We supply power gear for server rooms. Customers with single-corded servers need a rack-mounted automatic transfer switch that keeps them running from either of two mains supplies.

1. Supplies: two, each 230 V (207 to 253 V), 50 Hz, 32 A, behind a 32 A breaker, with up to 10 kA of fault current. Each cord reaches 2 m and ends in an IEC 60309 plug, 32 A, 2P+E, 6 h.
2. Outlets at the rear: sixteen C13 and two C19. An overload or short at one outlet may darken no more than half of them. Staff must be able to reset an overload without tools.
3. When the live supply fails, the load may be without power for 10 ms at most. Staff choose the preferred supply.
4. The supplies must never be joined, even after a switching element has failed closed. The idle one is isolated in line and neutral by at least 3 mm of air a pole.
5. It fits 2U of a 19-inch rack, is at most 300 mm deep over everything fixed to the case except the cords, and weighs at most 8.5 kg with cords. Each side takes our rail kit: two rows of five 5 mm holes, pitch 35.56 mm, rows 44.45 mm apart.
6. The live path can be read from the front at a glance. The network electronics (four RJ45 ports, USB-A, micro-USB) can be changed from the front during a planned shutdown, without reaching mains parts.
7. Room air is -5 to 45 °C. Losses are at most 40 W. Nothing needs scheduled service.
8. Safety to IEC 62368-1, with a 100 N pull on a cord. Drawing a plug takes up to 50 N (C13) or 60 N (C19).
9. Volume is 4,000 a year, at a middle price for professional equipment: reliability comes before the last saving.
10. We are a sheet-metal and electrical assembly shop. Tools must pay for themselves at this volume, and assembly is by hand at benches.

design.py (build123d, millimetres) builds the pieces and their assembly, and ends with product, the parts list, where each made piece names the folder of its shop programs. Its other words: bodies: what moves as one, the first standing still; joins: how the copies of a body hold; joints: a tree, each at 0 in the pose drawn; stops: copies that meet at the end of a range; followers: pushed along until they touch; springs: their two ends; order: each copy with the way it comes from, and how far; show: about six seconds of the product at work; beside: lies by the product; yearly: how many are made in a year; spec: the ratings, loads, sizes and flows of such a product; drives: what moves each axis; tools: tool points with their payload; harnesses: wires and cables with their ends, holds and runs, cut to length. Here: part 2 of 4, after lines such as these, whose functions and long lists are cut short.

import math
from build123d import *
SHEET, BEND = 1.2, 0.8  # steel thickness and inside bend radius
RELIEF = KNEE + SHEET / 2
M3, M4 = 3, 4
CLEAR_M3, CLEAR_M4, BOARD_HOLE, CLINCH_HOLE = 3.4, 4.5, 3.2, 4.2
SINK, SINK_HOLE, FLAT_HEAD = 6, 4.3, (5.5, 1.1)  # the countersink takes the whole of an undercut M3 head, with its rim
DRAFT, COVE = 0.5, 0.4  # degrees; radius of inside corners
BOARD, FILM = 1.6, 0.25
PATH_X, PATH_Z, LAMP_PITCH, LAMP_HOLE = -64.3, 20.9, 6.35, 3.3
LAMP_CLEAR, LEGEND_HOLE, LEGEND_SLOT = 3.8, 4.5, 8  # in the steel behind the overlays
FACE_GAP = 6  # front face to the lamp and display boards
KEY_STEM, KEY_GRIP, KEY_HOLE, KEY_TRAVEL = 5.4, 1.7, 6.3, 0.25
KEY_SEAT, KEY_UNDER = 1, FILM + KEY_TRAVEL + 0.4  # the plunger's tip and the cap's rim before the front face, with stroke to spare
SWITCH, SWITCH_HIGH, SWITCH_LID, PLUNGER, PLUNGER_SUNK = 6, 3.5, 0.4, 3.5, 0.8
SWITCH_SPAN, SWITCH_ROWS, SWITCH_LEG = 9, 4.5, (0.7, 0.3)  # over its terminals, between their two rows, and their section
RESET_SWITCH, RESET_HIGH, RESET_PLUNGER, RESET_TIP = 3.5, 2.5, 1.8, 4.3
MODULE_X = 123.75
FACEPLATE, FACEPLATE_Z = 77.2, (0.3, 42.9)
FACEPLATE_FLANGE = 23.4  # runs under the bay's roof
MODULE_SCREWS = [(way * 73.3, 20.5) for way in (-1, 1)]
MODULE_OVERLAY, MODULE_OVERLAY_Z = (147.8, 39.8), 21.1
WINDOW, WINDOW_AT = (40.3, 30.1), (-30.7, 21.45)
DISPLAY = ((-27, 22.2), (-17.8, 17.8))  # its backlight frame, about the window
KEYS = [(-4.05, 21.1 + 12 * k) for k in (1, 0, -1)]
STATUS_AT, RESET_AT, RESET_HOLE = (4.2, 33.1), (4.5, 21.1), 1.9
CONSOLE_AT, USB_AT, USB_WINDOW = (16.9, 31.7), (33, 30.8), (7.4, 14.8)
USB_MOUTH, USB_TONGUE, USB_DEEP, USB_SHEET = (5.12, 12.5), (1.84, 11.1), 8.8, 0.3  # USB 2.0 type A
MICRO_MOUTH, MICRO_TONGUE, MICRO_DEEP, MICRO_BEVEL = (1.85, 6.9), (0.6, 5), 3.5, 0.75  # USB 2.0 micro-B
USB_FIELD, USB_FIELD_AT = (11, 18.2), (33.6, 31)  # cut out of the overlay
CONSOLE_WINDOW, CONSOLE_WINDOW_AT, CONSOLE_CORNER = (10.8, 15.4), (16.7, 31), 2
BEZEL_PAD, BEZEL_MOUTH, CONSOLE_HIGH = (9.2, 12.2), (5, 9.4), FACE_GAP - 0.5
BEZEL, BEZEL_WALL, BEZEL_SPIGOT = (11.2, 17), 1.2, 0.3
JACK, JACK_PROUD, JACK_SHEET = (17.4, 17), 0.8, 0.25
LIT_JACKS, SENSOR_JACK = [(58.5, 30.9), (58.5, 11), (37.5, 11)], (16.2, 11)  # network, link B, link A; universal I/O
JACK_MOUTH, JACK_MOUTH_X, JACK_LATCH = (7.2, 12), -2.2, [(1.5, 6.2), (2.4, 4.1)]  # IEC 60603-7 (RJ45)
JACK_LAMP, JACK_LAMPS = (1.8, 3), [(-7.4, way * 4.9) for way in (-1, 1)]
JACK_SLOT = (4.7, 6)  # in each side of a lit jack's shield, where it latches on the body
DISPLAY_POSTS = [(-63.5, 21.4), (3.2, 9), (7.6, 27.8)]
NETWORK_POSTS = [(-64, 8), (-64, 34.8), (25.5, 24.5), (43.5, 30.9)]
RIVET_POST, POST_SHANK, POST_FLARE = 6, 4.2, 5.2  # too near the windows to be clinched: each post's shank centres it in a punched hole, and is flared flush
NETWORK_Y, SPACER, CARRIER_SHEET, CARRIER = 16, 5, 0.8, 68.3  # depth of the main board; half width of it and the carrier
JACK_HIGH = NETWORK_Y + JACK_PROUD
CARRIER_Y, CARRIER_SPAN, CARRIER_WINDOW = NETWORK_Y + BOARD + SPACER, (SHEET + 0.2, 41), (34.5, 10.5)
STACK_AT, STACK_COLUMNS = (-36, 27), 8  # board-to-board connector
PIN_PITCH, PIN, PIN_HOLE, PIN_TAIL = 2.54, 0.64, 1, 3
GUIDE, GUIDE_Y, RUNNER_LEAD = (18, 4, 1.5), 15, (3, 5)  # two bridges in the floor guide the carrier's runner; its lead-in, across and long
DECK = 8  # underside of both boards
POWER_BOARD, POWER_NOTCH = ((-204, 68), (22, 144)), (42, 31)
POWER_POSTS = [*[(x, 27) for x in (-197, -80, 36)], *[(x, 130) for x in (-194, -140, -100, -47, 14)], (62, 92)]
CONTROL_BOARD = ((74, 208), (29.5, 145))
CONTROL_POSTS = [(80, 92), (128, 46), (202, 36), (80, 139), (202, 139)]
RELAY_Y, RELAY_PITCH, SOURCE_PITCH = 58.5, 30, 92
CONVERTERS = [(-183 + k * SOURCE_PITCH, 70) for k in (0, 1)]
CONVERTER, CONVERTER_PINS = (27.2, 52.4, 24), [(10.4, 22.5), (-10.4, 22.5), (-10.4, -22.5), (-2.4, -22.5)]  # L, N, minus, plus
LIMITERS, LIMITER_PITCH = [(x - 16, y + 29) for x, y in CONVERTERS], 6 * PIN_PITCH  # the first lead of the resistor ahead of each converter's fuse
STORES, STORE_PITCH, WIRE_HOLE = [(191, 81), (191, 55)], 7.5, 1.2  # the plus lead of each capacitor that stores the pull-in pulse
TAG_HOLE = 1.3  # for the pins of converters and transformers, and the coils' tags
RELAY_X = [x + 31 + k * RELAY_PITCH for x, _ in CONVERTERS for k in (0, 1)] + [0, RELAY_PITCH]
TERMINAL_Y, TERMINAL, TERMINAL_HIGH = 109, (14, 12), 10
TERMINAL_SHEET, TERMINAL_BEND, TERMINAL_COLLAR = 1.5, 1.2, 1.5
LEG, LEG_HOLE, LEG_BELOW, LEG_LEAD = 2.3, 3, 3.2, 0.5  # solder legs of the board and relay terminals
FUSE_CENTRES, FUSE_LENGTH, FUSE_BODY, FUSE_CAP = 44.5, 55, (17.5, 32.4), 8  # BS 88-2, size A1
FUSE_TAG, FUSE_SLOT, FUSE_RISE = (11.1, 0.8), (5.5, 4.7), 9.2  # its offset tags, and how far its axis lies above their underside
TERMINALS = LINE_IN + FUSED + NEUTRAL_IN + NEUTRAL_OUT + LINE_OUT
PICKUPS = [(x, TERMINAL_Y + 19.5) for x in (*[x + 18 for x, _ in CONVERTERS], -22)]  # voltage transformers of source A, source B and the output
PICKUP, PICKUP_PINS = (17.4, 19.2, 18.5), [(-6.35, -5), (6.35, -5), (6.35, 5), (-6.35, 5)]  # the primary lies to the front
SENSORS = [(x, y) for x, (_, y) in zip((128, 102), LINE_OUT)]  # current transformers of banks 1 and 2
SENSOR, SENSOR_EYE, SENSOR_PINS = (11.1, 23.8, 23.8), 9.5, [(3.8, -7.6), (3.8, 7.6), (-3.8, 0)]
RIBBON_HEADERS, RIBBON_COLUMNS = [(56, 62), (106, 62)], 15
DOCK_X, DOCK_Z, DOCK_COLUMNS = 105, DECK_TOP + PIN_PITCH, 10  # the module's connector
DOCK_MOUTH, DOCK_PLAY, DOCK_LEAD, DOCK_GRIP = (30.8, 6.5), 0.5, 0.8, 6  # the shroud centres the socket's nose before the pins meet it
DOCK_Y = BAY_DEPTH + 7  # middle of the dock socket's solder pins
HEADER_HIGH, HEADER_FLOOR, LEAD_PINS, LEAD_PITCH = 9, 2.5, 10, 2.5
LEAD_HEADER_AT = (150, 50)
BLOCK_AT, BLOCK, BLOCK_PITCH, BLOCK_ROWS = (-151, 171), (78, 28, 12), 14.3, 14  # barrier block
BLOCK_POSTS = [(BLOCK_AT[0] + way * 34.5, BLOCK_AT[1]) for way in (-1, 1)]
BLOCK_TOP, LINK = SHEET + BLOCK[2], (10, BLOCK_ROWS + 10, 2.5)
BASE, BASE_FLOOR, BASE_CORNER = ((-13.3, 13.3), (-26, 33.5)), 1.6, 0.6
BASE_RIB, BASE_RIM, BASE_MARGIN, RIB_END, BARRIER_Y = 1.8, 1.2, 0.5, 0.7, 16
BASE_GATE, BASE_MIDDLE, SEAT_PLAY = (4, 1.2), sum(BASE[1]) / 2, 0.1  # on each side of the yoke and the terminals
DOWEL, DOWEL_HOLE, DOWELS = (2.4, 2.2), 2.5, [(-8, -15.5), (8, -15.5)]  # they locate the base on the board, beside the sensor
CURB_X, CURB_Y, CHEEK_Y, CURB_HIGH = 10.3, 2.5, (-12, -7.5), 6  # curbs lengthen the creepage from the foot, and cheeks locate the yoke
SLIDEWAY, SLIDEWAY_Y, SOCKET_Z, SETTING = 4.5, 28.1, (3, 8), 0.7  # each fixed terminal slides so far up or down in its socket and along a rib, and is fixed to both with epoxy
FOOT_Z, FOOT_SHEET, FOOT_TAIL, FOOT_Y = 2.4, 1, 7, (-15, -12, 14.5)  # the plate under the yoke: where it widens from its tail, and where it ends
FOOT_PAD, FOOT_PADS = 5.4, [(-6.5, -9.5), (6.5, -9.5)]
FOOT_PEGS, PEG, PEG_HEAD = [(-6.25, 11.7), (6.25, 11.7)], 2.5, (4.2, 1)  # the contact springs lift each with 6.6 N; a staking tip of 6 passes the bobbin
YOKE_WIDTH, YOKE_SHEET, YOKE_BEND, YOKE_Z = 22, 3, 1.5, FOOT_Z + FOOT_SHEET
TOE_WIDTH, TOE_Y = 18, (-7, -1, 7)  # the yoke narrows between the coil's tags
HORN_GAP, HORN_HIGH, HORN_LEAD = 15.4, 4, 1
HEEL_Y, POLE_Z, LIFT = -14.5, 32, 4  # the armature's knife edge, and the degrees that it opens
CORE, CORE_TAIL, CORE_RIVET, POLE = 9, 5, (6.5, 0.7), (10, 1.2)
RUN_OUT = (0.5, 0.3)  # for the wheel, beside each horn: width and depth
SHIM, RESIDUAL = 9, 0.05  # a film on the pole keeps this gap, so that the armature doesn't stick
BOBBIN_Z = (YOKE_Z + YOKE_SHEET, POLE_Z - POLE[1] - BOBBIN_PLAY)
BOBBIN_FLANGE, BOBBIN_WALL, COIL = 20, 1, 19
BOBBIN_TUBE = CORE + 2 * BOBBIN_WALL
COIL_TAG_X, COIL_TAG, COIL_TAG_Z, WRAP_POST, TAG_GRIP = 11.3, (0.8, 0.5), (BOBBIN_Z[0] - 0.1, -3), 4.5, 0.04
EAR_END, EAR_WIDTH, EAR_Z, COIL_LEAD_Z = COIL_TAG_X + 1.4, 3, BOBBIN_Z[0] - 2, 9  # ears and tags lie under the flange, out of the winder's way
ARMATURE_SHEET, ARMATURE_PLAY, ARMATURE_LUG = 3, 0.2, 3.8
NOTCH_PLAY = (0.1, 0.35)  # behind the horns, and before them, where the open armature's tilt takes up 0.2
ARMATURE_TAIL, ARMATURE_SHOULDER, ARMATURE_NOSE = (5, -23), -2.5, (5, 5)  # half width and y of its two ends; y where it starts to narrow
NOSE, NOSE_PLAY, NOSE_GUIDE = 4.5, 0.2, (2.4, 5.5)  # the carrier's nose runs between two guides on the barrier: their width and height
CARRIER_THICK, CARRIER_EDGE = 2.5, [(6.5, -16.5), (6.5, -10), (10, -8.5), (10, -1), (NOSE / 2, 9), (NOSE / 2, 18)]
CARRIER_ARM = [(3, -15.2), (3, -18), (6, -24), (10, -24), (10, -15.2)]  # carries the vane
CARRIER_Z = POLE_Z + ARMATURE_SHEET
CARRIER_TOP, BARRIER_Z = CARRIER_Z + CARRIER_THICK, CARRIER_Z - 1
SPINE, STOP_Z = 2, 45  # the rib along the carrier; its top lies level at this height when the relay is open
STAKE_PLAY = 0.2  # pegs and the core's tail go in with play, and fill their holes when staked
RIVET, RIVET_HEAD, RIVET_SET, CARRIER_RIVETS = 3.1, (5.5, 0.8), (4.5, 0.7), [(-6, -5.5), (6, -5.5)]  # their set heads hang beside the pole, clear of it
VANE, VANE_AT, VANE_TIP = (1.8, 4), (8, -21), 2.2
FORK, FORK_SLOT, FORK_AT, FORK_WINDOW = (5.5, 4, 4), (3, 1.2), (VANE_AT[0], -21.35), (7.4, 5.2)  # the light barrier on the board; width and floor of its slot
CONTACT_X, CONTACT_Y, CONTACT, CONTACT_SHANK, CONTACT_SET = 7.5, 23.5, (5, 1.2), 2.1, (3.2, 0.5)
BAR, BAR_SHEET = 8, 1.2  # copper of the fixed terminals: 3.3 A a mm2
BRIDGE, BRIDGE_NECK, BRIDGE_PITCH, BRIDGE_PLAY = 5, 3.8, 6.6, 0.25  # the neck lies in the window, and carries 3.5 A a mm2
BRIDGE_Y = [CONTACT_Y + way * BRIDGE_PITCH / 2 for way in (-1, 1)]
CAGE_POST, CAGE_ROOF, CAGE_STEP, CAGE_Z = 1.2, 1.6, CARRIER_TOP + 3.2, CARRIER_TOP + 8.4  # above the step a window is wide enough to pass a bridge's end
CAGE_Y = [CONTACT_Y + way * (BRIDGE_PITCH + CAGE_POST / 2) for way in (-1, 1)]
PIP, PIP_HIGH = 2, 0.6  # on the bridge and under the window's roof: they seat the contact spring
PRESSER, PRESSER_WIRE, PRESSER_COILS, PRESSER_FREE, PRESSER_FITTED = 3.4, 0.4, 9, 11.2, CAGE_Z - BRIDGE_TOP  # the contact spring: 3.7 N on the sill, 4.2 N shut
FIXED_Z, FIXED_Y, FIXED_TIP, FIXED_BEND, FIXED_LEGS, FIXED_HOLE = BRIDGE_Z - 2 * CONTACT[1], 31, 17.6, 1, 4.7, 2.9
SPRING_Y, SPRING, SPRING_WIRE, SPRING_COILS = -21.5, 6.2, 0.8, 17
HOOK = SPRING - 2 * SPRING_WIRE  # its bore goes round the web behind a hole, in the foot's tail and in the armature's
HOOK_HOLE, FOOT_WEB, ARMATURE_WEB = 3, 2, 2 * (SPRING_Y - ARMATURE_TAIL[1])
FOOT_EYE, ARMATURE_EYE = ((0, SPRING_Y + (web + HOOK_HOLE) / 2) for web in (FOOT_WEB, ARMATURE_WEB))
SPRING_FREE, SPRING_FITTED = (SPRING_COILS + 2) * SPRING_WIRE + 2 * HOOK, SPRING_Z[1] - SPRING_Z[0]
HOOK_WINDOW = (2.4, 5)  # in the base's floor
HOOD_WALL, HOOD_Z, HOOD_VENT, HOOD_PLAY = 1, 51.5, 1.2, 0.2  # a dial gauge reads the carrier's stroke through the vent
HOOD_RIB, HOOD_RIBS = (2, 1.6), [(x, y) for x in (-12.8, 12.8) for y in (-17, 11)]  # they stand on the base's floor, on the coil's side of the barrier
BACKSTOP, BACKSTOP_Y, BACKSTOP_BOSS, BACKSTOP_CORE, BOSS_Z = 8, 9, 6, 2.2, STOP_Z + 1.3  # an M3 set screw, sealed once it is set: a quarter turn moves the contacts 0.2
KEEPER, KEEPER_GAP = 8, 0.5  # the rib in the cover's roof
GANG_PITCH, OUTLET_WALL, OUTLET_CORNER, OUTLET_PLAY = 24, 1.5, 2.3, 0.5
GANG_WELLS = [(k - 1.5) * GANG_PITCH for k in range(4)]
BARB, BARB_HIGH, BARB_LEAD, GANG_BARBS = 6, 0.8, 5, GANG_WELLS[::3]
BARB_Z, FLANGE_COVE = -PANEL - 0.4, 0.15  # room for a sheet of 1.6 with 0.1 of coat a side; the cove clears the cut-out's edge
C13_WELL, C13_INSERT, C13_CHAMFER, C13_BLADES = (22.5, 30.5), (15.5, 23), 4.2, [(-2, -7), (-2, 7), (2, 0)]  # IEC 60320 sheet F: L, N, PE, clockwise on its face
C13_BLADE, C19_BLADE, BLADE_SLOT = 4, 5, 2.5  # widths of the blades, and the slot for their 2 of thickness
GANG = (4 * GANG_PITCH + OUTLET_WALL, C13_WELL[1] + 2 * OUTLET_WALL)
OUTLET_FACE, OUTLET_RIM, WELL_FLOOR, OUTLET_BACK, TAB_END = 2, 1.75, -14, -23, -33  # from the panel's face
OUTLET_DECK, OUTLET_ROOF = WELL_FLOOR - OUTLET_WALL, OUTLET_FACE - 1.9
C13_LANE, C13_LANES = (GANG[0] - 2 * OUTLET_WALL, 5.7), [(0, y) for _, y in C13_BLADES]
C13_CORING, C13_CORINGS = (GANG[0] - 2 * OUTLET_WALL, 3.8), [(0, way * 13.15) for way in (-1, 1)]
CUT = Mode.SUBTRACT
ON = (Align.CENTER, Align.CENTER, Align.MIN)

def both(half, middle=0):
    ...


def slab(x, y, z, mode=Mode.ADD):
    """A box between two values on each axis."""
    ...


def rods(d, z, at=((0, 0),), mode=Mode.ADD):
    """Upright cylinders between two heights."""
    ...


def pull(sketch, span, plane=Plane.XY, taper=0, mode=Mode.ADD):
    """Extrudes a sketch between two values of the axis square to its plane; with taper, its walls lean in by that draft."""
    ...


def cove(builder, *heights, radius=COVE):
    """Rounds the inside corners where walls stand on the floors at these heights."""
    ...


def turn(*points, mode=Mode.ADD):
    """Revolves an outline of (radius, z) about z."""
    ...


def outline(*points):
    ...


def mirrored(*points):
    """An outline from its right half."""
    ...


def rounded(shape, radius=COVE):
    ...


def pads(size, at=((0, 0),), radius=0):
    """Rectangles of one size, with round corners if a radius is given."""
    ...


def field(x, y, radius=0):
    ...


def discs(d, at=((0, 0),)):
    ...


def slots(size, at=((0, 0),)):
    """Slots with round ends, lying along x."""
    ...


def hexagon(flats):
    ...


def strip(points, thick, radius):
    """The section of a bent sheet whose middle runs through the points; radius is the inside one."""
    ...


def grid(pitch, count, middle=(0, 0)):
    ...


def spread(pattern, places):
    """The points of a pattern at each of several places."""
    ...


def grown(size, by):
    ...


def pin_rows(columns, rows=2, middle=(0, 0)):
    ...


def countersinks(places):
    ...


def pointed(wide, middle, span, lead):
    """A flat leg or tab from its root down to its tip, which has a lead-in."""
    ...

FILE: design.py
def make_reset_switch():
    with BuildPart() as body:
        Box(RESET_SWITCH, RESET_SWITCH, RESET_HIGH, align=ON)
        pull(pads((SWITCH_LEG[0], 1.5 * RESET_SWITCH), grid((0.75 * RESET_SWITCH, 0), (2, 1))), (0, SWITCH_LEG[1]))
        rods(RESET_PLUNGER + 0.2, (RESET_HIGH - PLUNGER_SUNK - KEY_TRAVEL, RESET_HIGH), mode=CUT)
    return body.part


def make_switch_plunger(high=SWITCH_HIGH, plunger=PLUNGER, top=FACE_GAP + KEY_SEAT):
    with BuildPart() as button:
        rods(plunger, (high - PLUNGER_SUNK, top))
        chamfer(button.edges().sort_by(Axis.Z)[-1], 0.15)
    return button.part


# ================================================================ network module
FACEPLATE_WINDOWS = [(grown(WINDOW, 1.4), [WINDOW_AT]), (grown(JACK, 0.5), LIT_JACKS + [SENSOR_JACK]), (USB_WINDOW, [USB_AT])]
FACEPLATE_HOLES = [(KEY_HOLE, KEYS), (LAMP_CLEAR, [STATUS_AT]), (RESET_HOLE, [RESET_AT]), (POST_SHANK, DISPLAY_POSTS + NETWORK_POSTS)]


def make_faceplate():
    mid, (low, top) = SHEET / 2, FACEPLATE_Z
    with BuildPart() as plate:
        pull(strip([(low, -mid), (top - mid, -mid), (top - mid, -FACEPLATE_FLANGE)], SHEET, BEND), both(FACEPLATE), Plane.YZ)
        for size, at in FACEPLATE_WINDOWS:
            pull(pads(size, at), (-SHEET, 0), mode=CUT)
        pull(pads(CONSOLE_WINDOW, [CONSOLE_WINDOW_AT], CONSOLE_CORNER), (-SHEET, 0), mode=CUT)
        for d, at in FACEPLATE_HOLES:
            rods(d, (-SHEET, 0), at, CUT)
        countersinks([Pos(*at) for at in MODULE_SCREWS])
        with Locations(*DISPLAY_POSTS, *NETWORK_POSTS):  # for the posts' flares, under the overlay
            CounterSinkHole(POST_SHANK / 2, POST_FLARE / 2, depth=SHEET, counter_sink_angle=90)
    return plate.part


def make_module_overlay():
    with BuildPart() as overlay:
        pull(pads(MODULE_OVERLAY, [(0, MODULE_OVERLAY_Z)], 4), (0, FILM))
        for opening in (
            pads(WINDOW, [WINDOW_AT]),
            pads(grown(JACK, 0.6), LIT_JACKS + [SENSOR_JACK], 0.5),
            pads(USB_FIELD, [USB_FIELD_AT], 0.8),
            pads(grown(CONSOLE_WINDOW, 1.2), [CONSOLE_WINDOW_AT], CONSOLE_CORNER + 0.6),
            discs(KEY_HOLE, KEYS),
            discs(LAMP_HOLE, [STATUS_AT]),
            discs(RESET_HOLE, [RESET_AT]),
            discs(SINK, MODULE_SCREWS),
        ):
            pull(opening, (0, FILM), mode=CUT)
    return overlay.part


def make_console_bezel():
    shoulder = FACE_GAP - SHEET
    ledge, ceiling = shoulder + BEZEL_SPIGOT, shoulder + BEZEL_SPIGOT - BEZEL_WALL
    with BuildPart() as bezel:
        # a hollow foot, trapped between the display board and the faceplate
        pull(pads(BEZEL, [CONSOLE_WINDOW_AT], 1.5 * BEZEL_WALL), (0, shoulder), taper=DRAFT)
        pull(pads(grown(BEZEL, -2 * BEZEL_WALL), [CONSOLE_WINDOW_AT], 2 * COVE), (0, ceiling), taper=DRAFT, mode=CUT)
        # the ledge in the faceplate's window, and the frame round the socket
        pull(pads(grown(CONSOLE_WINDOW, -COVE), [CONSOLE_WINDOW_AT], CONSOLE_CORNER), (shoulder, ledge))
        cove(bezel, shoulder, radius=0.9 * BEZEL_SPIGOT)
        pull(pads(BEZEL_PAD, [CONSOLE_AT], 1.2), (ledge, CONSOLE_HIGH))
        cove(bezel, ceiling)
        cove(bezel, ledge, radius=COVE / 2)
        pull(pads(BEZEL_MOUTH, [CONSOLE_AT], 0.6), (ceiling, CONSOLE_HIGH), mode=CUT)
    return bezel.part


def make_module_carrier():
    mid, runner = CARRIER_SHEET / 2, CARRIER_SPAN[0]
    through = (-CARRIER_Y - CARRIER_SHEET, -CARRIER_Y)
    with BuildPart() as carrier:
        section = [(runner + mid, -RELIEF), (runner + mid, -CARRIER_Y - mid), (CARRIER_SPAN[1], -CARRIER_Y - mid)]
        pull(strip(section, CARRIER_SHEET, BEND), both(CARRIER), Plane.YZ)
        for way in (-1, 1):  # the runner narrows toward its bend, and so finds its way between the guides
            edge, neck, knee = way * CARRIER, way * (CARRIER - RUNNER_LEAD[0]), BEND - CARRIER_Y
            lead_in = outline((edge, knee + RUNNER_LEAD[1]), (neck, knee), (neck, through[0]), (edge, through[0]))
            pull(lead_in, (runner, runner + RELIEF), Plane.XZ, mode=CUT)
        pull(pads(CARRIER_WINDOW, [(DOCK_X - MODULE_X, DOCK_Z)]), through, mode=CUT)
        rods(CLEAR_M3, through, NETWORK_POSTS, CUT)
    return carrier.part


USB_PINS, USB_LEGS, CONSOLE_LEGS = [(0, y) for y in (-3.5, -1, 1, 3.5)], grid((0, 12.8), (1, 2)), grid((0, 7.2), (1, 2), (0.4, 0))
SHIELD_LEGS, JACK_LAMP_PINS = grid((0, 11), (1, 2), (6.5, 0)), spread(pin_rows(1, 2, (1, 0)), JACK_LAMPS)
SENSOR_JACK_PINS = pin_rows(2, 4) + SHIELD_LEGS
LINK_JACK_PINS, NETWORK_JACK_PINS = SENSOR_JACK_PINS + JACK_LAMP_PINS, pin_rows(2, 5) + SHIELD_LEGS + JACK_LAMP_PINS


def make_display_board():
    with BuildPart() as board:
        pull(outline((-CARRIER, 12), (-60.5, 12), (-60.5, 3), (7, 3), (7, 20.2), (22, 20.2), (22, 40), (-60.5, 40), (-60.5, 30.8), (-CARRIER, 30.8)), (0, BOARD))
        fillet(board.edges().filter_by(Axis.Z), 1)
        rods(BOARD_HOLE, (0, BOARD), DISPLAY_POSTS, CUT)
        rods(PIN_HOLE, (0, BOARD), pin_rows(2, 1, STATUS_AT) + spread(CONSOLE_LEGS, [CONSOLE_AT]), CUT)
    return board.part


def make_network_board():
    pins = spread(NETWORK_JACK_PINS, LIT_JACKS[:1]) + spread(LINK_JACK_PINS, LIT_JACKS[1:]) + spread([(-x, -y) for x, y in SENSOR_JACK_PINS], [SENSOR_JACK])
    pins += spread(USB_PINS + USB_LEGS, [USB_AT]) + pin_rows(DOCK_COLUMNS, 2, (DOCK_X - MODULE_X, DOCK_Z))
    with BuildPart() as board:
        pull(field(both(CARRIER), (2.5, 40.8), 1), (0, BOARD))
        rods(BOARD_HOLE, (0, BOARD), NETWORK_POSTS, CUT)
        rods(PIN_HOLE, (0, BOARD), pins, CUT)
    return board.part


def make_display():
    with BuildPart() as display:
        slab(*DISPLAY, (0, FACE_GAP - SHEET - 0.2))
        pull(pads(grown(WINDOW, 0.6)), (0, FACE_GAP))
    return display.part


def jack_mouth(z, steps=JACK_LATCH):
    """IEC 60603-7: the plug's room and the steps of its latch."""
    edge = JACK_MOUTH_X - JACK_MOUTH[0] / 2
    pull(pads(JACK_MOUTH, [(JACK_MOUTH_X, 0)]), z, mode=CUT)
    for deep, wide in steps:
        slab((edge - deep, edge), both(wide / 2), z, CUT)


def make_jack_shield(lamps=True):
    side, tip = JACK_MOUTH[1] / 2, JACK_HIGH - 8
    finger = [(side, JACK_HIGH), (side - JACK_SHEET, JACK_HIGH), (side - 2 * JACK_SHEET, tip), (side - JACK_SHEET, tip), (side, JACK_HIGH - JACK_SHEET)]
    with BuildPart() as shield:
        pull(pads(JACK, radius=2 * JACK_SHEET), (0, JACK_HIGH))
        fillet(shield.edges().group_by(Axis.Z)[-1], 0.4)
        pull(pads(grown(JACK, -2 * JACK_SHEET), radius=JACK_SHEET), (0, JACK_HIGH - JACK_SHEET), mode=CUT)
        jack_mouth((0, JACK_HIGH), [(JACK_LATCH[1][0], JACK_LATCH[0][1])])
        for way in (-1, 1):  # fingers that earth the plug's screen
            pull(outline(*[(way * y, z) for y, z in finger]), both(1.3, JACK_MOUTH_X), Plane.YZ)
        if lamps:
            pull(pads(JACK_LAMP, JACK_LAMPS), (0, JACK_HIGH), mode=CUT)
            slab(JACK_SLOT, both(JACK[1]), (NETWORK_Y - SHEET, JACK_HIGH - 0.4), CUT)
    return shield.part


def make_jack_body(pins):
    top = JACK_HIGH - JACK_SHEET
    with BuildPart() as body:
        pull(pads(grown(JACK, -2 * JACK_SHEET), radius=JACK_SHEET), (0, top))
        jack_mouth((3, top))
        pull(pads((0.45, 0.45), pins), (-PIN_TAIL, 0))
    return body.part


def make_jack_contacts():
    wall, top = JACK_MOUTH_X + JACK_MOUTH[0] / 2, JACK_HIGH - 2 * JACK_SHEET
    with BuildPart() as contacts:
        slab((wall - 3, wall), both(4), (3, 3.6))
        for _, y in grid((0, 1.02), (1, 8)):
            pull(outline((wall, top), (wall - 0.5, top), (wall - 2.6, 3.6), (wall - 2.1, 3.6)), both(0.23, y), Plane.XZ)
    return contacts.part


def make_jack_lamp():
    with BuildPart() as lamp:  # a lens for each of its two colours
        pull(pads(JACK_LAMP), (JACK_HIGH - JACK_SHEET, JACK_HIGH - JACK_SHEET / 2))
        rods(1.3, (JACK_HIGH - JACK_SHEET, JACK_HIGH + JACK_SHEET), grid((0, JACK_LAMP[1] / 2), (1, 2)))
    return lamp.part


def make_usb_shell():
    with BuildPart() as shell:
        pull(pads(grown(USB_MOUTH, 2 * USB_SHEET), radius=2 * USB_SHEET), (0, NETWORK_Y))
        for x, y in ((1.6, -1.2), (-1.2, 1.6)):  # flared lips
            pull(pads((USB_MOUTH[0] + x, USB_MOUTH[1] + y)), (NETWORK_Y - USB_SHEET, NETWORK_Y + 0.2))
        pull(pads(USB_MOUTH, radius=USB_SHEET), (0, NETWORK_Y + USB_SHEET), mode=CUT)
        pull(pads((0.7, USB_SHEET), USB_LEGS), (-PIN_TAIL, 0))
    return shell.part


def make_usb_tongue():
    with BuildPart() as tongue:
        pull(pads(USB_MOUTH, radius=USB_SHEET), (0, NETWORK_Y - USB_DEEP))
        pull(pads(USB_TONGUE, [(-1, 0)]), (0, NETWORK_Y - 0.4))
        pull(pads((0.3, 0.6), USB_PINS), (-PIN_TAIL, 0))
    return tongue.part


def console_mouth(wall=0):
    x, y = (side / 2 + wall for side in MICRO_MOUTH)
    return outline((x, -y), (x, y), (MICRO_BEVEL - x, y), (-x, y - MICRO_BEVEL), (-x, MICRO_BEVEL - y), (MICRO_BEVEL - x, -y))


def make_console_shell():
    with BuildPart() as shell:
        pull(console_mouth(USB_SHEET), (0, CONSOLE_HIGH))
        pull(console_mouth(0.55), (CONSOLE_HIGH - 0.4, CONSOLE_HIGH))  # flared lip
        pull(console_mouth(), (0, CONSOLE_HIGH), mode=CUT)
        pull(pads((0.6, USB_SHEET), CONSOLE_LEGS), (-2.2, 0))
    return shell.part


def make_console_tongue():
    with BuildPart() as tongue:
        pull(console_mouth(), (0, CONSOLE_HIGH - MICRO_DEEP))
        pull(pads(MICRO_TONGUE, [(0.35, 0)]), (0, CONSOLE_HIGH - 0.8))
    return tongue.part


# ================================================================ signal connectors
def make_dock_header():
    length = DOCK_COLUMNS * PIN_PITCH + 7.6
    with BuildPart() as header:
        Box(length, 8.9, HEADER_HIGH, align=ON)
        pull(pads(DOCK_MOUTH), (HEADER_FLOOR, HEADER_HIGH), mode=CUT)
        slab(both(2.25), (0, 5), (HEADER_FLOOR, HEADER_HIGH), CUT)  # keyway
        pull(pads((PIN, PIN), pin_rows(DOCK_COLUMNS)), (-PIN_TAIL, HEADER_HIGH - 0.5))
    return header.part


def make_dock_socket():
    nose, mouths = NETWORK_Y + BOARD + HEADER_HIGH - DOCK_GRIP - DOCK_Y, pin_rows(DOCK_COLUMNS, 2, (0, PIN_PITCH))
    with BuildPart() as socket:
        slab(both(DOCK_COLUMNS * PIN_PITCH / 2 + 1), (nose + DOCK_GRIP, 2), (0, 2 * PIN_PITCH))
        pull(pads(grown(DOCK_MOUTH, -DOCK_PLAY), [(0, PIN_PITCH)]), (nose, nose + DOCK_GRIP), Plane.XZ)
        chamfer(socket.faces().sort_by(Axis.Y)[0].edges(), DOCK_LEAD)
        slab(both(1.8), (nose + 1, nose + DOCK_GRIP), (0, 2 * PIN_PITCH + 1.2))  # key
        pull(pads((PIN, PIN), mouths), (nose, nose + DOCK_GRIP + 1), Plane.XZ, mode=CUT)
        pull(pads((PIN + 1, PIN + 1), mouths), (nose, nose + 0.5), Plane.XZ, taper=45, mode=CUT)  # funnels
        pull(pads((PIN, 0.3), pin_rows(DOCK_COLUMNS)), (-PIN_TAIL, 0))
    return socket.part


def make_stack_header():
    with BuildPart() as header:
        Box(STACK_COLUMNS * PIN_PITCH, 2 * PIN_PITCH, 3.4, align=ON)
        pull(pads((PIN, PIN), pin_rows(STACK_COLUMNS)), (0, 7))
    return header.part


def make_stack_socket():
    high = NETWORK_Y - FACE_GAP - BOARD - 3.4
    with BuildPart() as socket:
        Box(STACK_COLUMNS * PIN_PITCH + 0.5, 2 * PIN_PITCH, high, align=ON)
        pull(pads((PIN, PIN), pin_rows(STACK_COLUMNS)), (1, high), mode=CUT)
    return socket.part


# ================================================================ power and control boards
TERMINAL_PITCH = (TERMINAL[0] - TERMINAL_SHEET, 7.5)
TERMINAL_LEGS = grid(TERMINAL_PITCH, (2, 2))
RELAY_LEGS = spread(grid((FIXED_LEGS, 0), (2, 1)), [(-CONTACT_X, FIXED_Y), (CONTACT_X, FIXED_Y)])

COIL_TAGS = [(-COIL_TAG_X, 0), (COIL_TAG_X, 0)]
TERMINAL_SECTION = [(way * TERMINAL_PITCH[0] / 2, up * (TERMINAL_HIGH - TERMINAL_SHEET / 2)) for way, up in ((-1, 0), (-1, 1), (1, 1), (1, 0))]


def make_power_board():
    (left, right), (front, back) = POWER_BOARD
    relays = [(x, RELAY_Y) for x in RELAY_X]
    with BuildPart() as board:
        pull(outline((left, front), (POWER_NOTCH[0], front), POWER_NOTCH, (right, POWER_NOTCH[1]), (right, back), (left, back)), (0, BOARD))
        fillet(board.edges().filter_by(Axis.Z), 1)
        rods(BOARD_HOLE, (0, BOARD), POWER_POSTS, CUT)
        rods(LEG_HOLE, (0, BOARD), spread(TERMINAL_LEGS, TERMINALS), CUT)
        rods(FIXED_HOLE, (0, BOARD), spread(RELAY_LEGS, relays), CUT)
        rods(TAG_HOLE, (0, BOARD), spread(COIL_TAGS, relays) + spread(CONVERTER_PINS, CONVERTERS) + spread(PICKUP_PINS, PICKUPS), CUT)
        rods(DOWEL_HOLE, (0, BOARD), spread(DOWELS, relays), CUT)
        rods(WIRE_HOLE, (0, BOARD), spread([(0, 0), (LIMITER_PITCH, 0)], LIMITERS), CUT)
        rods(PIN_HOLE, (0, BOARD), pin_rows(2, RIBBON_COLUMNS, RIBBON_HEADERS[0]), CUT)
    return board.part


def make_control_board():
    pins = pin_rows(2, RIBBON_COLUMNS, RIBBON_HEADERS[1]) + pin_rows(DOCK_COLUMNS, 2, (DOCK_X, DOCK_Y)) + grid((LEAD_PITCH, 0), (LEAD_PINS, 1), LEAD_HEADER_AT)
    with BuildPart() as board:
        pull(field(*CONTROL_BOARD, 1), (0, BOARD))
        rods(BOARD_HOLE, (0, BOARD), CONTROL_POSTS, CUT)
        rods(WIRE_HOLE, (0, BOARD), spread([(0, 0), (STORE_PITCH, 0)], STORES), CUT)
        rods(PIN_HOLE, (0, BOARD), pins + spread(SENSOR_PINS, SENSORS), CUT)
    return board.part


def make_board_terminal():
    with BuildPart() as terminal:
        pull(strip(TERMINAL_SECTION, TERMINAL_SHEET, TERMINAL_BEND), both(TERMINAL[1] / 2), Plane.XZ)
        for x, y in TERMINAL_LEGS:
            pull(pointed(LEG, y, (0, -LEG_BELOW), LEG_LEAD), both(TERMINAL_SHEET / 2, x), Plane.YZ)
        rods(M4 + TERMINAL_SHEET, (TERMINAL_HIGH - TERMINAL_SHEET - TERMINAL_COLLAR, TERMINAL_HIGH))  # drawn collar, tapped M4: 1.2 N m shears its thread with 53 MPa
        rods(M4, (0, TERMINAL_HIGH), mode=CUT)
    return terminal.part


def make_fuse_body():
    with BuildPart() as body:
        pull(discs(FUSE_BODY[0] - 0.8), both(FUSE_BODY[1] / 2 - FUSE_CAP), Plane.YZ)
    return body.part


def make_fuse_tag():
    end, (wide, thick) = FUSE_BODY[1] / 2, FUSE_TAG
    upright, foot = end + thick / 2, thick / 2 - FUSE_RISE
    with BuildPart() as tag:
        pull(discs(FUSE_BODY[0]), (end - FUSE_CAP, end), Plane.YZ)
        pull(discs(FUSE_BODY[0] - 2 * thick), (end - FUSE_CAP, end - thick), Plane.YZ, mode=CUT)
        pull(strip([(upright, 4), (upright, foot), (FUSE_LENGTH / 2, foot)], thick, thick / 2), both(wide / 2), Plane.XZ)
        pull(slots(FUSE_SLOT, [(FUSE_CENTRES / 2, 0)]), both(thick, foot), mode=CUT)
    return tag.part


def make_converter():
    with BuildPart() as converter:
        pull(pads(CONVERTER, radius=1), (0, CONVERTER[2]))
        rods(1, (-LEG_BELOW, 0), CONVERTER_PINS)
    return converter.part


def make_voltage_transformer():
    with BuildPart() as transformer:
        pull(pads(PICKUP, radius=1.5), (0, PICKUP[2]))
        fillet(transformer.edges().group_by(Axis.Z)[-1], 1)
        rods(0.9, (-LEG_BELOW, 0), PICKUP_PINS)
    return transformer.part


def make_current_transformer():
    with BuildPart() as sensor:
        Box(*SENSOR, align=ON)
        fillet(sensor.edges().filter_by(Axis.X).group_by(Axis.Z)[-1], 11)
        pull(discs(SENSOR_EYE, [(0, SENSOR[2] / 2)]), both(SENSOR[0]), Plane.YZ, mode=CUT)
        rods(0.8, (-PIN_TAIL, 0), SENSOR_PINS)
    return sensor.part


def make_barrier_block():
    length, width, high = BLOCK
    poles, feet = grid((BLOCK_PITCH, 0), (4, 1)), [(x - BLOCK_AT[0], 0) for x, _ in BLOCK_POSTS]
    with BuildPart() as block:
        pull(pads((length, width), radius=2), (0, DECK - SHEET + BOARD))
        Box(4 * BLOCK_PITCH, width, high, align=ON)
        pull(pads((2.4, width), grid((BLOCK_PITCH, 0), (5, 1))), (0, high + 7))  # barriers
        pull(pads(LINK, poles), (high - LINK[2], high), mode=CUT)
        rods(M4 + 0.6, (3, high), grid((BLOCK_PITCH, BLOCK_ROWS), (4, 2)), CUT)
        rods(CLINCH_HOLE + 0.3, (0, DECK - SHEET + 0.1), feet, CUT)
        rods(BOARD_HOLE, (0, high), feet, CUT)
    return block.part


def make_barrier_link():
    with BuildPart() as link:
        pull(pads(LINK), (-LINK[2], 0))
        rods(M4, (-LINK[2], 0), grid((0, BLOCK_ROWS), (1, 2)), CUT)
    return link.part


# ================================================================ relay, drawn shut
YOKE_SECTION = spread([(TOE_Y[2] - YOKE_SHEET / 2, YOKE_Z), (HEEL_Y, YOKE_Z), (HEEL_Y, POLE_Z + HORN_HIGH - YOKE_SHEET / 2)], [(YOKE_SHEET / 2, YOKE_SHEET / 2)])
FIXED_SECTION = [(FIXED_Y, SETTING), (FIXED_Y, FIXED_Z - BAR_SHEET / 2), (FIXED_TIP, FIXED_Z - BAR_SHEET / 2)]
CONTACTS = [(x, y) for x in both(CONTACT_X) for y in BRIDGE_Y]


def foot_corners():
    """x, y and radius of each corner, from the spring's tail to the pegs."""
    half = [(FOOT_TAIL / 2, SPRING_Y - FOOT_WEB / 2), (FOOT_TAIL / 2, FOOT_Y[0]), (TOE_WIDTH / 2, FOOT_Y[1]), (TOE_WIDTH / 2, FOOT_Y[2])]
    return [(way * x, y, FOOT_SHEET) for way in (1, -1) for x, y in half[::way]]


FOOT_HOLES = [(CORE_TAIL, [(0, 0)]), (PEG, FOOT_PEGS), (HOOK_HOLE, [FOOT_EYE])]
ARMATURE_HOLES = [(RIVET, CARRIER_RIVETS), (HOOK_HOLE, [ARMATURE_EYE])]


def make_relay_foot():
    with BuildPart() as foot:  # riveted under the yoke by the core, so that the spring pulls on steel alone
        pull(rounded(outline(*[corner[:2] for corner in foot_corners()]), FOOT_SHEET), (FOOT_Z, YOKE_Z))
        for d, at in FOOT_HOLES:
            rods(d, (FOOT_Z, YOKE_Z), at, CUT)
    return foot.part


def make_relay_base(staked=True):
    half, (head, high), slim = BASE[0][1] - BASE_MARGIN, PEG_HEAD, PEG - STAKE_PLAY
    sockets = [(x, FIXED_Y) for x in both(CONTACT_X)]
    guide, guide_top = NOSE / 2 + NOSE_PLAY, BARRIER_Z + NOSE_GUIDE[1]
    seat = pads((BAR + 4 * SEAT_PLAY, BAR_SHEET + 2 * SEAT_PLAY), sockets, COVE)
    with BuildPart() as base:
        pull(field(*BASE, BASE_CORNER), (0, BASE_FLOOR))
        rods(DOWEL[0], (-DOWEL[1], 0), DOWELS)
        chamfer(base.edges().group_by(Axis.Z)[0], COVE)
        # barrier between coil and contacts, and the partition between the two breaks; the carrier's guides are left standing on it
        barrier = field(both(half), both(BASE_RIB / 2, BARRIER_Y)) + field(both(BASE_RIB / 2), (BARRIER_Y, FIXED_Y))
        pull(rounded(barrier, RIB_END), (BASE_FLOOR, guide_top), taper=DRAFT)
        for span in ((-half, -guide - NOSE_GUIDE[0]), both(guide), (guide + NOSE_GUIDE[0], half)):
            pull(field(span, BASE[1]), (BARRIER_Z, guide_top), taper=-DRAFT, mode=CUT)
        for way in (-1, 1):
            for x, span in ((CURB_X, (CURB_Y, BARRIER_Y)), ((YOKE_WIDTH + BASE_RIM) / 2 + SEAT_PLAY, CHEEK_Y)):
                pull(field(both(BASE_RIM / 2, way * x), span, COVE), (BASE_FLOOR, CURB_HIGH), taper=DRAFT)
        # each fixed terminal stands in a socket, against a slideway
        for x, y in sockets:
            pull(field(both(SLIDEWAY / 2, x), (SLIDEWAY_Y, y), COVE), (BASE_FLOOR, POLE_Z), taper=DRAFT)
        pull(pads((2 * half, BAR_SHEET + 2 * BASE_RIM), [(0, FIXED_Y)], BASE_RIM), (BASE_FLOOR, SOCKET_Z[1]), taper=DRAFT)
        cove(base, BASE_FLOOR)
        pull(seat, (0, SOCKET_Z[0]), mode=CUT)
        pull(seat, (SOCKET_Z[0], POLE_Z), taper=-DRAFT, mode=CUT)
        # the magnet's foot lies on four pads, and two pegs are staked through it
        pull(discs(FOOT_PAD, FOOT_PADS + FOOT_PEGS), (BASE_FLOOR, FOOT_Z), taper=45)
        if staked:
            rods(PEG, (FOOT_Z, YOKE_Z), FOOT_PEGS)
            rods(head, (YOKE_Z, YOKE_Z + high), FOOT_PEGS)
        else:
            rods(slim, (FOOT_Z, FOOT_Z + (FOOT_SHEET * PEG ** 2 + high * head ** 2) / slim ** 2), FOOT_PEGS)
        # ways for the coil's tags, the spring's hook and the sensor
        rods(TAG_HOLE - 0.1, (0, BASE_FLOOR), COIL_TAGS, CUT)
        pull(pads(HOOK_WINDOW, [(0, SPRING_Y)], COVE) + pads(FORK_WINDOW, [FORK_AT], COVE), (0, BASE_FLOOR), mode=CUT)
    return base.part


def make_relay_yoke(stock=0):
    horn, (wide, deep) = HORN_GAP / 2, RUN_OUT
    notch = mirrored((horn - wide * (1 + stock / deep), POLE_Z + stock), (horn, POLE_Z - deep), (horn, POLE_Z + HORN_HIGH))
    with BuildPart() as yoke:
        pull(strip(YOKE_SECTION, YOKE_SHEET, YOKE_BEND), both(YOKE_WIDTH / 2), Plane.YZ)
        pull(mirrored((YOKE_WIDTH / 2, HEEL_Y), (YOKE_WIDTH / 2, TOE_Y[0]), (TOE_WIDTH / 2, TOE_Y[1]), (TOE_WIDTH / 2, TOE_Y[2])), (YOKE_Z, POLE_Z + HORN_HIGH), mode=Mode.INTERSECT)
        # the armature rocks between two horns, which have a lead-in for its neck
        pull(notch, (HEEL_Y, HEEL_Y + YOKE_SHEET), Plane.XZ, mode=CUT)
        fillet(yoke.edges().filter_by(Axis.Y).group_by(Axis.Z)[-1].sort_by(Axis.X)[1:3], HORN_LEAD)
        rods(CORE_TAIL, (YOKE_Z, BOBBIN_Z[0]), mode=CUT)
    return yoke.part


def core_profile(staked=True, stock=0):
    low, high, face = BOBBIN_Z[0], POLE_Z - POLE[1], POLE_Z - RESIDUAL + stock
    tail, head, thick = CORE_TAIL / 2, CORE_RIVET[0] / 2, CORE_RIVET[1]
    slim = tail - STAKE_PLAY / 2
    tip = low - ((low - FOOT_Z) * tail ** 2 + thick * head ** 2) / slim ** 2
    end = [(0, FOOT_Z - thick), (head, FOOT_Z - thick), (head, FOOT_Z), (tail, FOOT_Z), (tail, low)] if staked else [(0, tip), (slim, tip), (slim, low)]
    return [*end, (CORE / 2, low), (CORE / 2, high), (POLE[0] / 2, high), (POLE[0] / 2, face), (0, face)]


def make_relay_core(staked=True, stock=0):
    with BuildPart() as core:  # its tail is riveted under the foot by an orbital tool, which leaves the ground length as it is
        turn(*core_profile(staked, stock))
    return core.part


def make_residual_shim():
    with BuildPart() as shim:  # self-adhesive
        rods(SHIM, (POLE_Z - RESIDUAL, POLE_Z))
    return shim.part


def make_relay_bobbin():
    (low, high), bore, rim, tube = BOBBIN_Z, CORE / 2 + 0.03, BOBBIN_FLANGE / 2, BOBBIN_TUBE / 2
    with BuildPart() as bobbin:
        turn((bore + 0.1, low), (rim, low), (rim, low + BOBBIN_WALL - 0.05), (tube, low + BOBBIN_WALL), (tube, high - BOBBIN_WALL),
             (rim, high - BOBBIN_WALL + 0.05), (rim, high), (bore + 0.1, high), (bore, (low + high) / 2))
        fillet(bobbin.edges().filter_by(GeomType.CIRCLE).filter_by(lambda edge: math.isclose(edge.radius, tube)), COVE)
        for way in (-1, 1):  # ears for the coil's tags; they straddle the yoke's toe
            slab((way * (tube + BOBBIN_WALL), way * EAR_END), both(EAR_WIDTH / 2), (low, low + BOBBIN_WALL - 0.1))
            slab((way * (TOE_WIDTH / 2 + COVE), way * EAR_END), both(EAR_WIDTH / 2), (EAR_Z, low))
        pull(pads(grown(COIL_TAG[::-1], -TAG_GRIP), COIL_TAGS), (EAR_Z, low), mode=CUT)
    return bobbin.part


def make_relay_coil():
    z = (BOBBIN_Z[0] + BOBBIN_WALL, BOBBIN_Z[1] - BOBBIN_WALL)
    with BuildPart() as coil:
        rods(COIL, z)
        rods(BOBBIN_TUBE, z, mode=CUT)
        fillet(coil.edges().filter_by(GeomType.CIRCLE).sort_by(SortBy.RADIUS)[:2], COVE)
    return coil.part


def make_coil_tag():
    wide, thick = COIL_TAG
    with BuildPart() as tag:  # pressed in from below as far as its post, round which the winding's end is wrapped and soldered
        pull(pointed(wide, 0, COIL_TAG_Z, wide / 5), both(thick / 2), Plane.XZ)
        slab((0, WRAP_POST), both(thick / 2), (EAR_Z - wide, EAR_Z))
    return tag.part


def armature_corners():
    """x, y and radius of each corner: the spring's tail, the neck between the yoke's horns, and the plate over the pole."""
    neck, wide, r = HORN_GAP / 2 - ARMATURE_PLAY, YOKE_WIDTH / 2, ARMATURE_SHEET / 2
    back, front = HEEL_Y - NOTCH_PLAY[0], HEEL_Y + YOKE_SHEET + NOTCH_PLAY[1]
    half = [(*ARMATURE_TAIL, r), (ARMATURE_TAIL[0], back - ARMATURE_LUG, r), (wide, back - ARMATURE_LUG, r), (wide, back, r),
            (neck, back, r / 4), (neck, front, r / 4), (wide, front, r), (wide, ARMATURE_SHOULDER, r), (*ARMATURE_NOSE, r)]
    return half + [(-x, y, radius) for x, y, radius in half[::-1]]


def make_relay_armature():
    z = (POLE_Z, CARRIER_Z)
    with BuildPart() as armature:
        pull(outline(*[corner[:2] for corner in armature_corners()]), z)
        for x, y, radius in armature_corners():
            fillet(armature.edges().filter_by(Axis.Z).sort_by_distance((x, y, POLE_Z))[0], radius)
        for d, at in ARMATURE_HOLES:
            rods(d, z, at, CUT)
    return armature.part


def spine_z(y):
    lift = math.radians(LIFT)
    return POLE_Z + (STOP_Z - POLE_Z) / math.cos(lift) - (y - HEEL_Y) * math.tan(lift)


def make_contact_carrier():
    heel, top = CARRIER_EDGE[0][1] + COVE, CAGE_Z + CAGE_ROOF
    narrow, wide, root = (BRIDGE_NECK + BRIDGE_PLAY) / 2, (BRIDGE_PITCH - CAGE_POST) / 2, CAGE_Y[0] + CAGE_POST
    window = mirrored((narrow, CARRIER_TOP), (narrow, CAGE_STEP), (wide, CAGE_STEP + wide - narrow), (wide, CAGE_Z))
    with BuildPart() as carrier:  # it keeps the bridges 12 from the armature, along its surface
        pull(rounded(mirrored(*CARRIER_EDGE) + outline(*CARRIER_ARM), RIB_END), (CARRIER_Z, CARRIER_TOP))
        pull(pads(VANE, [VANE_AT], COVE), (CARRIER_Z, VANE_TIP), taper=DRAFT)
        # the spine: hot, the nose gives 0.1 under both springs
        pull(field(both(SPINE / 2), (heel + SEAT_PLAY, root), COVE), (CARRIER_TOP, top), taper=DRAFT)
        pull(outline((heel, spine_z(heel)), (root, spine_z(root)), (root, top), (heel, top)), both(SPINE), Plane.YZ, mode=CUT)
        cove(carrier, CARRIER_Z, CARRIER_TOP)
        # the cage, with a window for each bridge and its spring
        slab(both(NOSE / 2), CAGE_Y, (CARRIER_Z, top))
        for y in BRIDGE_Y:
            pull(Pos(y, 0) * window, both(NOSE / 2), Plane.YZ, mode=CUT)
            rods(PIP, (CAGE_Z - PIP_HIGH, CAGE_Z), [(0, y)])
        rods(RIVET, (CARRIER_Z, CARRIER_TOP), CARRIER_RIVETS, CUT)
    return carrier.part


def make_carrier_rivet():
    grip = CARRIER_THICK + ARMATURE_SHEET
    with BuildPart() as rivet:  # as set
        rods(RIVET_HEAD[0], (0, RIVET_HEAD[1]))
        rods(RIVET, (-grip, 0))
        rods(RIVET_SET[0], (-grip - RIVET_SET[1], -grip))
    return rivet.part


def make_armature_sensor():
    with BuildPart() as sensor:
        Box(*FORK, align=ON)
        slab(both(FORK_SLOT[0] / 2), both(FORK[1]), (FORK_SLOT[1], FORK[2]), CUT)
    return sensor.part


def bridge_corners():
    """x, y and radius of each corner: two round ends, and the neck whose shoulders straddle the cage."""
    shoulder, r = (NOSE + 2 * BRIDGE_PLAY) / 2, BRIDGE_PLAY
    quarter = [(CONTACT_X + BRIDGE / 2, BRIDGE / 2, BRIDGE / 2 - r), (shoulder, BRIDGE / 2, r), (shoulder, BRIDGE_NECK / 2, r)]
    half = quarter + [(-x, y, radius) for x, y, radius in quarter[::-1]]
    return half + [(-x, -y, radius) for x, y, radius in half]


def make_contact_bridge():
    with BuildPart() as bridge:  # carries half the current from one moving contact to the other
        pull(outline(*[corner[:2] for corner in bridge_corners()]), (0, BAR_SHEET))
        for x, y, radius in bridge_corners():
            fillet(bridge.edges().filter_by(Axis.Z).sort_by_distance((x, y, 0))[0], radius)
        rods(CONTACT_SHANK, (0, BAR_SHEET), [(x, 0) for x in both(CONTACT_X)], CUT)
        # the spring's pip is half sheared
        rods(PIP, (BAR_SHEET, BAR_SHEET + PIP_HIGH))
        rods(PIP, (0, PIP_HIGH), mode=CUT)
    return bridge.part


def make_contact_spring():
    with BuildPart() as spring:
        rods(PRESSER, (0, PRESSER_FITTED))
        rods(PRESSER - 2 * PRESSER_WIRE, (0, PRESSER_FITTED), mode=CUT)
    return spring.part


def make_relay_terminal():
    with BuildPart() as terminal:
        pull(strip(FIXED_SECTION, BAR_SHEET, FIXED_BEND), both(BAR / 2), Plane.YZ)
        for x in both(FIXED_LEGS / 2):
            pull(pointed(LEG, x, (SETTING, -LEG_BELOW), LEG_LEAD), both(BAR_SHEET / 2, FIXED_Y), Plane.XZ)
        rods(CONTACT_SHANK, (FIXED_Z - BAR_SHEET, FIXED_Z), [(0, y) for y in BRIDGE_Y], CUT)
    return terminal.part


def make_contact_rivet():
    with BuildPart() as rivet:  # as set
        rods(CONTACT[0], (0, CONTACT[1]))
        fillet(rivet.edges().sort_by(Axis.Z)[-1], 0.4 * CONTACT[1])
        rods(CONTACT_SHANK, (-BAR_SHEET, 0))
        rods(CONTACT_SET[0], (-BAR_SHEET - CONTACT_SET[1], -BAR_SHEET))
    return rivet.part


def make_return_spring():
    with BuildPart() as spring:
        rods(SPRING, (0, SPRING_FITTED))
        rods(HOOK, (0, SPRING_FITTED), mode=CUT)
    return spring.part


def make_relay_cover(tapped=True):
    size, middle = [high - low for low, high in BASE], [(0, BASE_MIDDLE)]
    with BuildPart() as cover:
        pull(pads(grown(size, 2 * HOOD_WALL + HOOD_PLAY), middle, BASE_CORNER + HOOD_WALL + HOOD_PLAY), (0, HOOD_Z + HOOD_WALL), taper=DRAFT)
        fillet(cover.edges().group_by(Axis.Z)[-1], HOOD_WALL + COVE)
        pull(pads(grown(size, HOOD_PLAY), middle, BASE_CORNER + HOOD_PLAY), (0, HOOD_Z), taper=DRAFT, mode=CUT)
        # the backstop's boss, and a rib that keeps the armature on its edge under shock
        pull(discs(BACKSTOP_BOSS, [(0, BACKSTOP_Y)]), (BOSS_Z, HOOD_Z), taper=-DRAFT)
        pull(pads((KEEPER, HOOD_WALL), [(0, HEEL_Y)], COVE), (HOOD_Z, STOP_Z + KEEPER_GAP), taper=DRAFT)
        cove(cover, HOOD_Z)
        pull(pads(HOOD_RIB, HOOD_RIBS), (HOOD_Z, BASE_FLOOR), taper=DRAFT)
        # room for the stub of the base's gate, and the vent
        slab(both(BASE_GATE[0] / 2 + COVE), (0, BASE[1][1] + HOOD_WALL / 4), (0, BASE_FLOOR), CUT)
        rods(HOOD_VENT, (HOOD_Z, HOOD_Z + HOOD_WALL), [(0, CONTACT_Y)], CUT)
        rods(M3 if tapped else BACKSTOP_CORE, (BOSS_Z, HOOD_Z + HOOD_WALL), [(0, BACKSTOP_Y)], CUT)
    return cover.part


def make_backstop_screw():
    with BuildPart() as screw:
        rods(M3, (-BACKSTOP, 0))
        chamfer(screw.edges().sort_by(Axis.Z)[0], 0.12 * M3)
        pull(hexagon(1.5), (-2, 0), mode=CUT)
    return screw.part


# ================================================================ outlets: origin on the panel's face
def outlet_shell(builder, body, barbs):
    """Flange and body, with snap barbs above and below that lie behind notches in the flange."""
    half = body[1] / 2
    pull(pads(grown(body, 2 * OUTLET_RIM), radius=1.5), (0, OUTLET_FACE))
    pull(pads(body, radius=OUTLET_CORNER), (0, OUTLET_BACK), taper=DRAFT)
    cove(builder, 0, radius=FLANGE_COVE)
    for x in barbs:
        for way in (-1, 1):
            slab(both(BARB / 2 + 0.2, x), (way * (half - 0.1), way * (half + OUTLET_RIM)), (BARB_Z, OUTLET_FACE), CUT)
            barb = [(half - 0.5, BARB_Z), (half + BARB_HIGH, BARB_Z), (half + BARB_HIGH, BARB_Z - 0.5), (half - 0.5, BARB_Z - BARB_LEAD)]
            pull(outline(*[(way * y, z) for y, z in barb]), both(BARB / 2, x), Plane.YZ)


def c13_insert(x, inset=0):
    half_x, half_y, corner = C13_INSERT[0] / 2 - inset, C13_INSERT[1] / 2 - inset, C13_CHAMFER - 0.6 * inset
    half = [(x - half_x, half_y), (x + half_x - corner, half_y), (x + half_x, half_y - corner)]
    return outline(*[(u, -v) for u, v in half], *half[::-1])


def blade_slots(width, at):
    slot = (width + 2 * COVE, BLADE_SLOT)
    pull(pads(slot, at, COVE), (OUTLET_ROOF - COVE, OUTLET_FACE), mode=CUT)
    pull(pads(grown(slot, 1), at, COVE + 0.5), (OUTLET_FACE, OUTLET_FACE - 0.6), taper=45, mode=CUT)  # lead-in


def lanes(size, at):
    """Hollows from an outlet's back up to the deck under its wells."""
    pull(pads(size, at, 2 * COVE), (OUTLET_BACK, OUTLET_DECK), taper=DRAFT, mode=CUT)


def pockets(shape):
    """Hollows from the lanes on into an insert."""
    pull(rounded(shape, 2 * COVE), (OUTLET_DECK - COVE, OUTLET_ROOF), taper=DRAFT, mode=CUT)


def lead_ins(builder):
    """For the contacts, and for the tongues of the back."""
    chamfer([edge for mouth in builder.faces().sort_by(Axis.Z)[0].inner_wires() for edge in mouth.edges()], 0.2)


def make_c13_gang():
    wells = [(x, 0) for x in GANG_WELLS]
    with BuildPart() as gang:
        outlet_shell(gang, GANG, GANG_BARBS)
        pull(pads(C13_WELL, wells, 1), (OUTLET_FACE, WELL_FLOOR), taper=DRAFT, mode=CUT)
        for x in GANG_WELLS:
            pull(rounded(c13_insert(x), 2), (WELL_FLOOR, OUTLET_FACE), taper=DRAFT)
        lanes(C13_LANE, C13_LANES)
        lanes(C13_CORING, C13_CORINGS)
        lead_ins(gang)
        cove(gang, WELL_FLOOR, OUTLET_DECK)
        for x in GANG_WELLS:  # a pocket for each contact
            pockets(c13_insert(x, OUTLET_WALL) & pads(grown(C13_LANE, -0.2), C13_LANES))
        cove(gang, OUTLET_ROOF)
        blade_slots(C13_BLADE, spread(C13_BLADES, wells))
    return gang.part
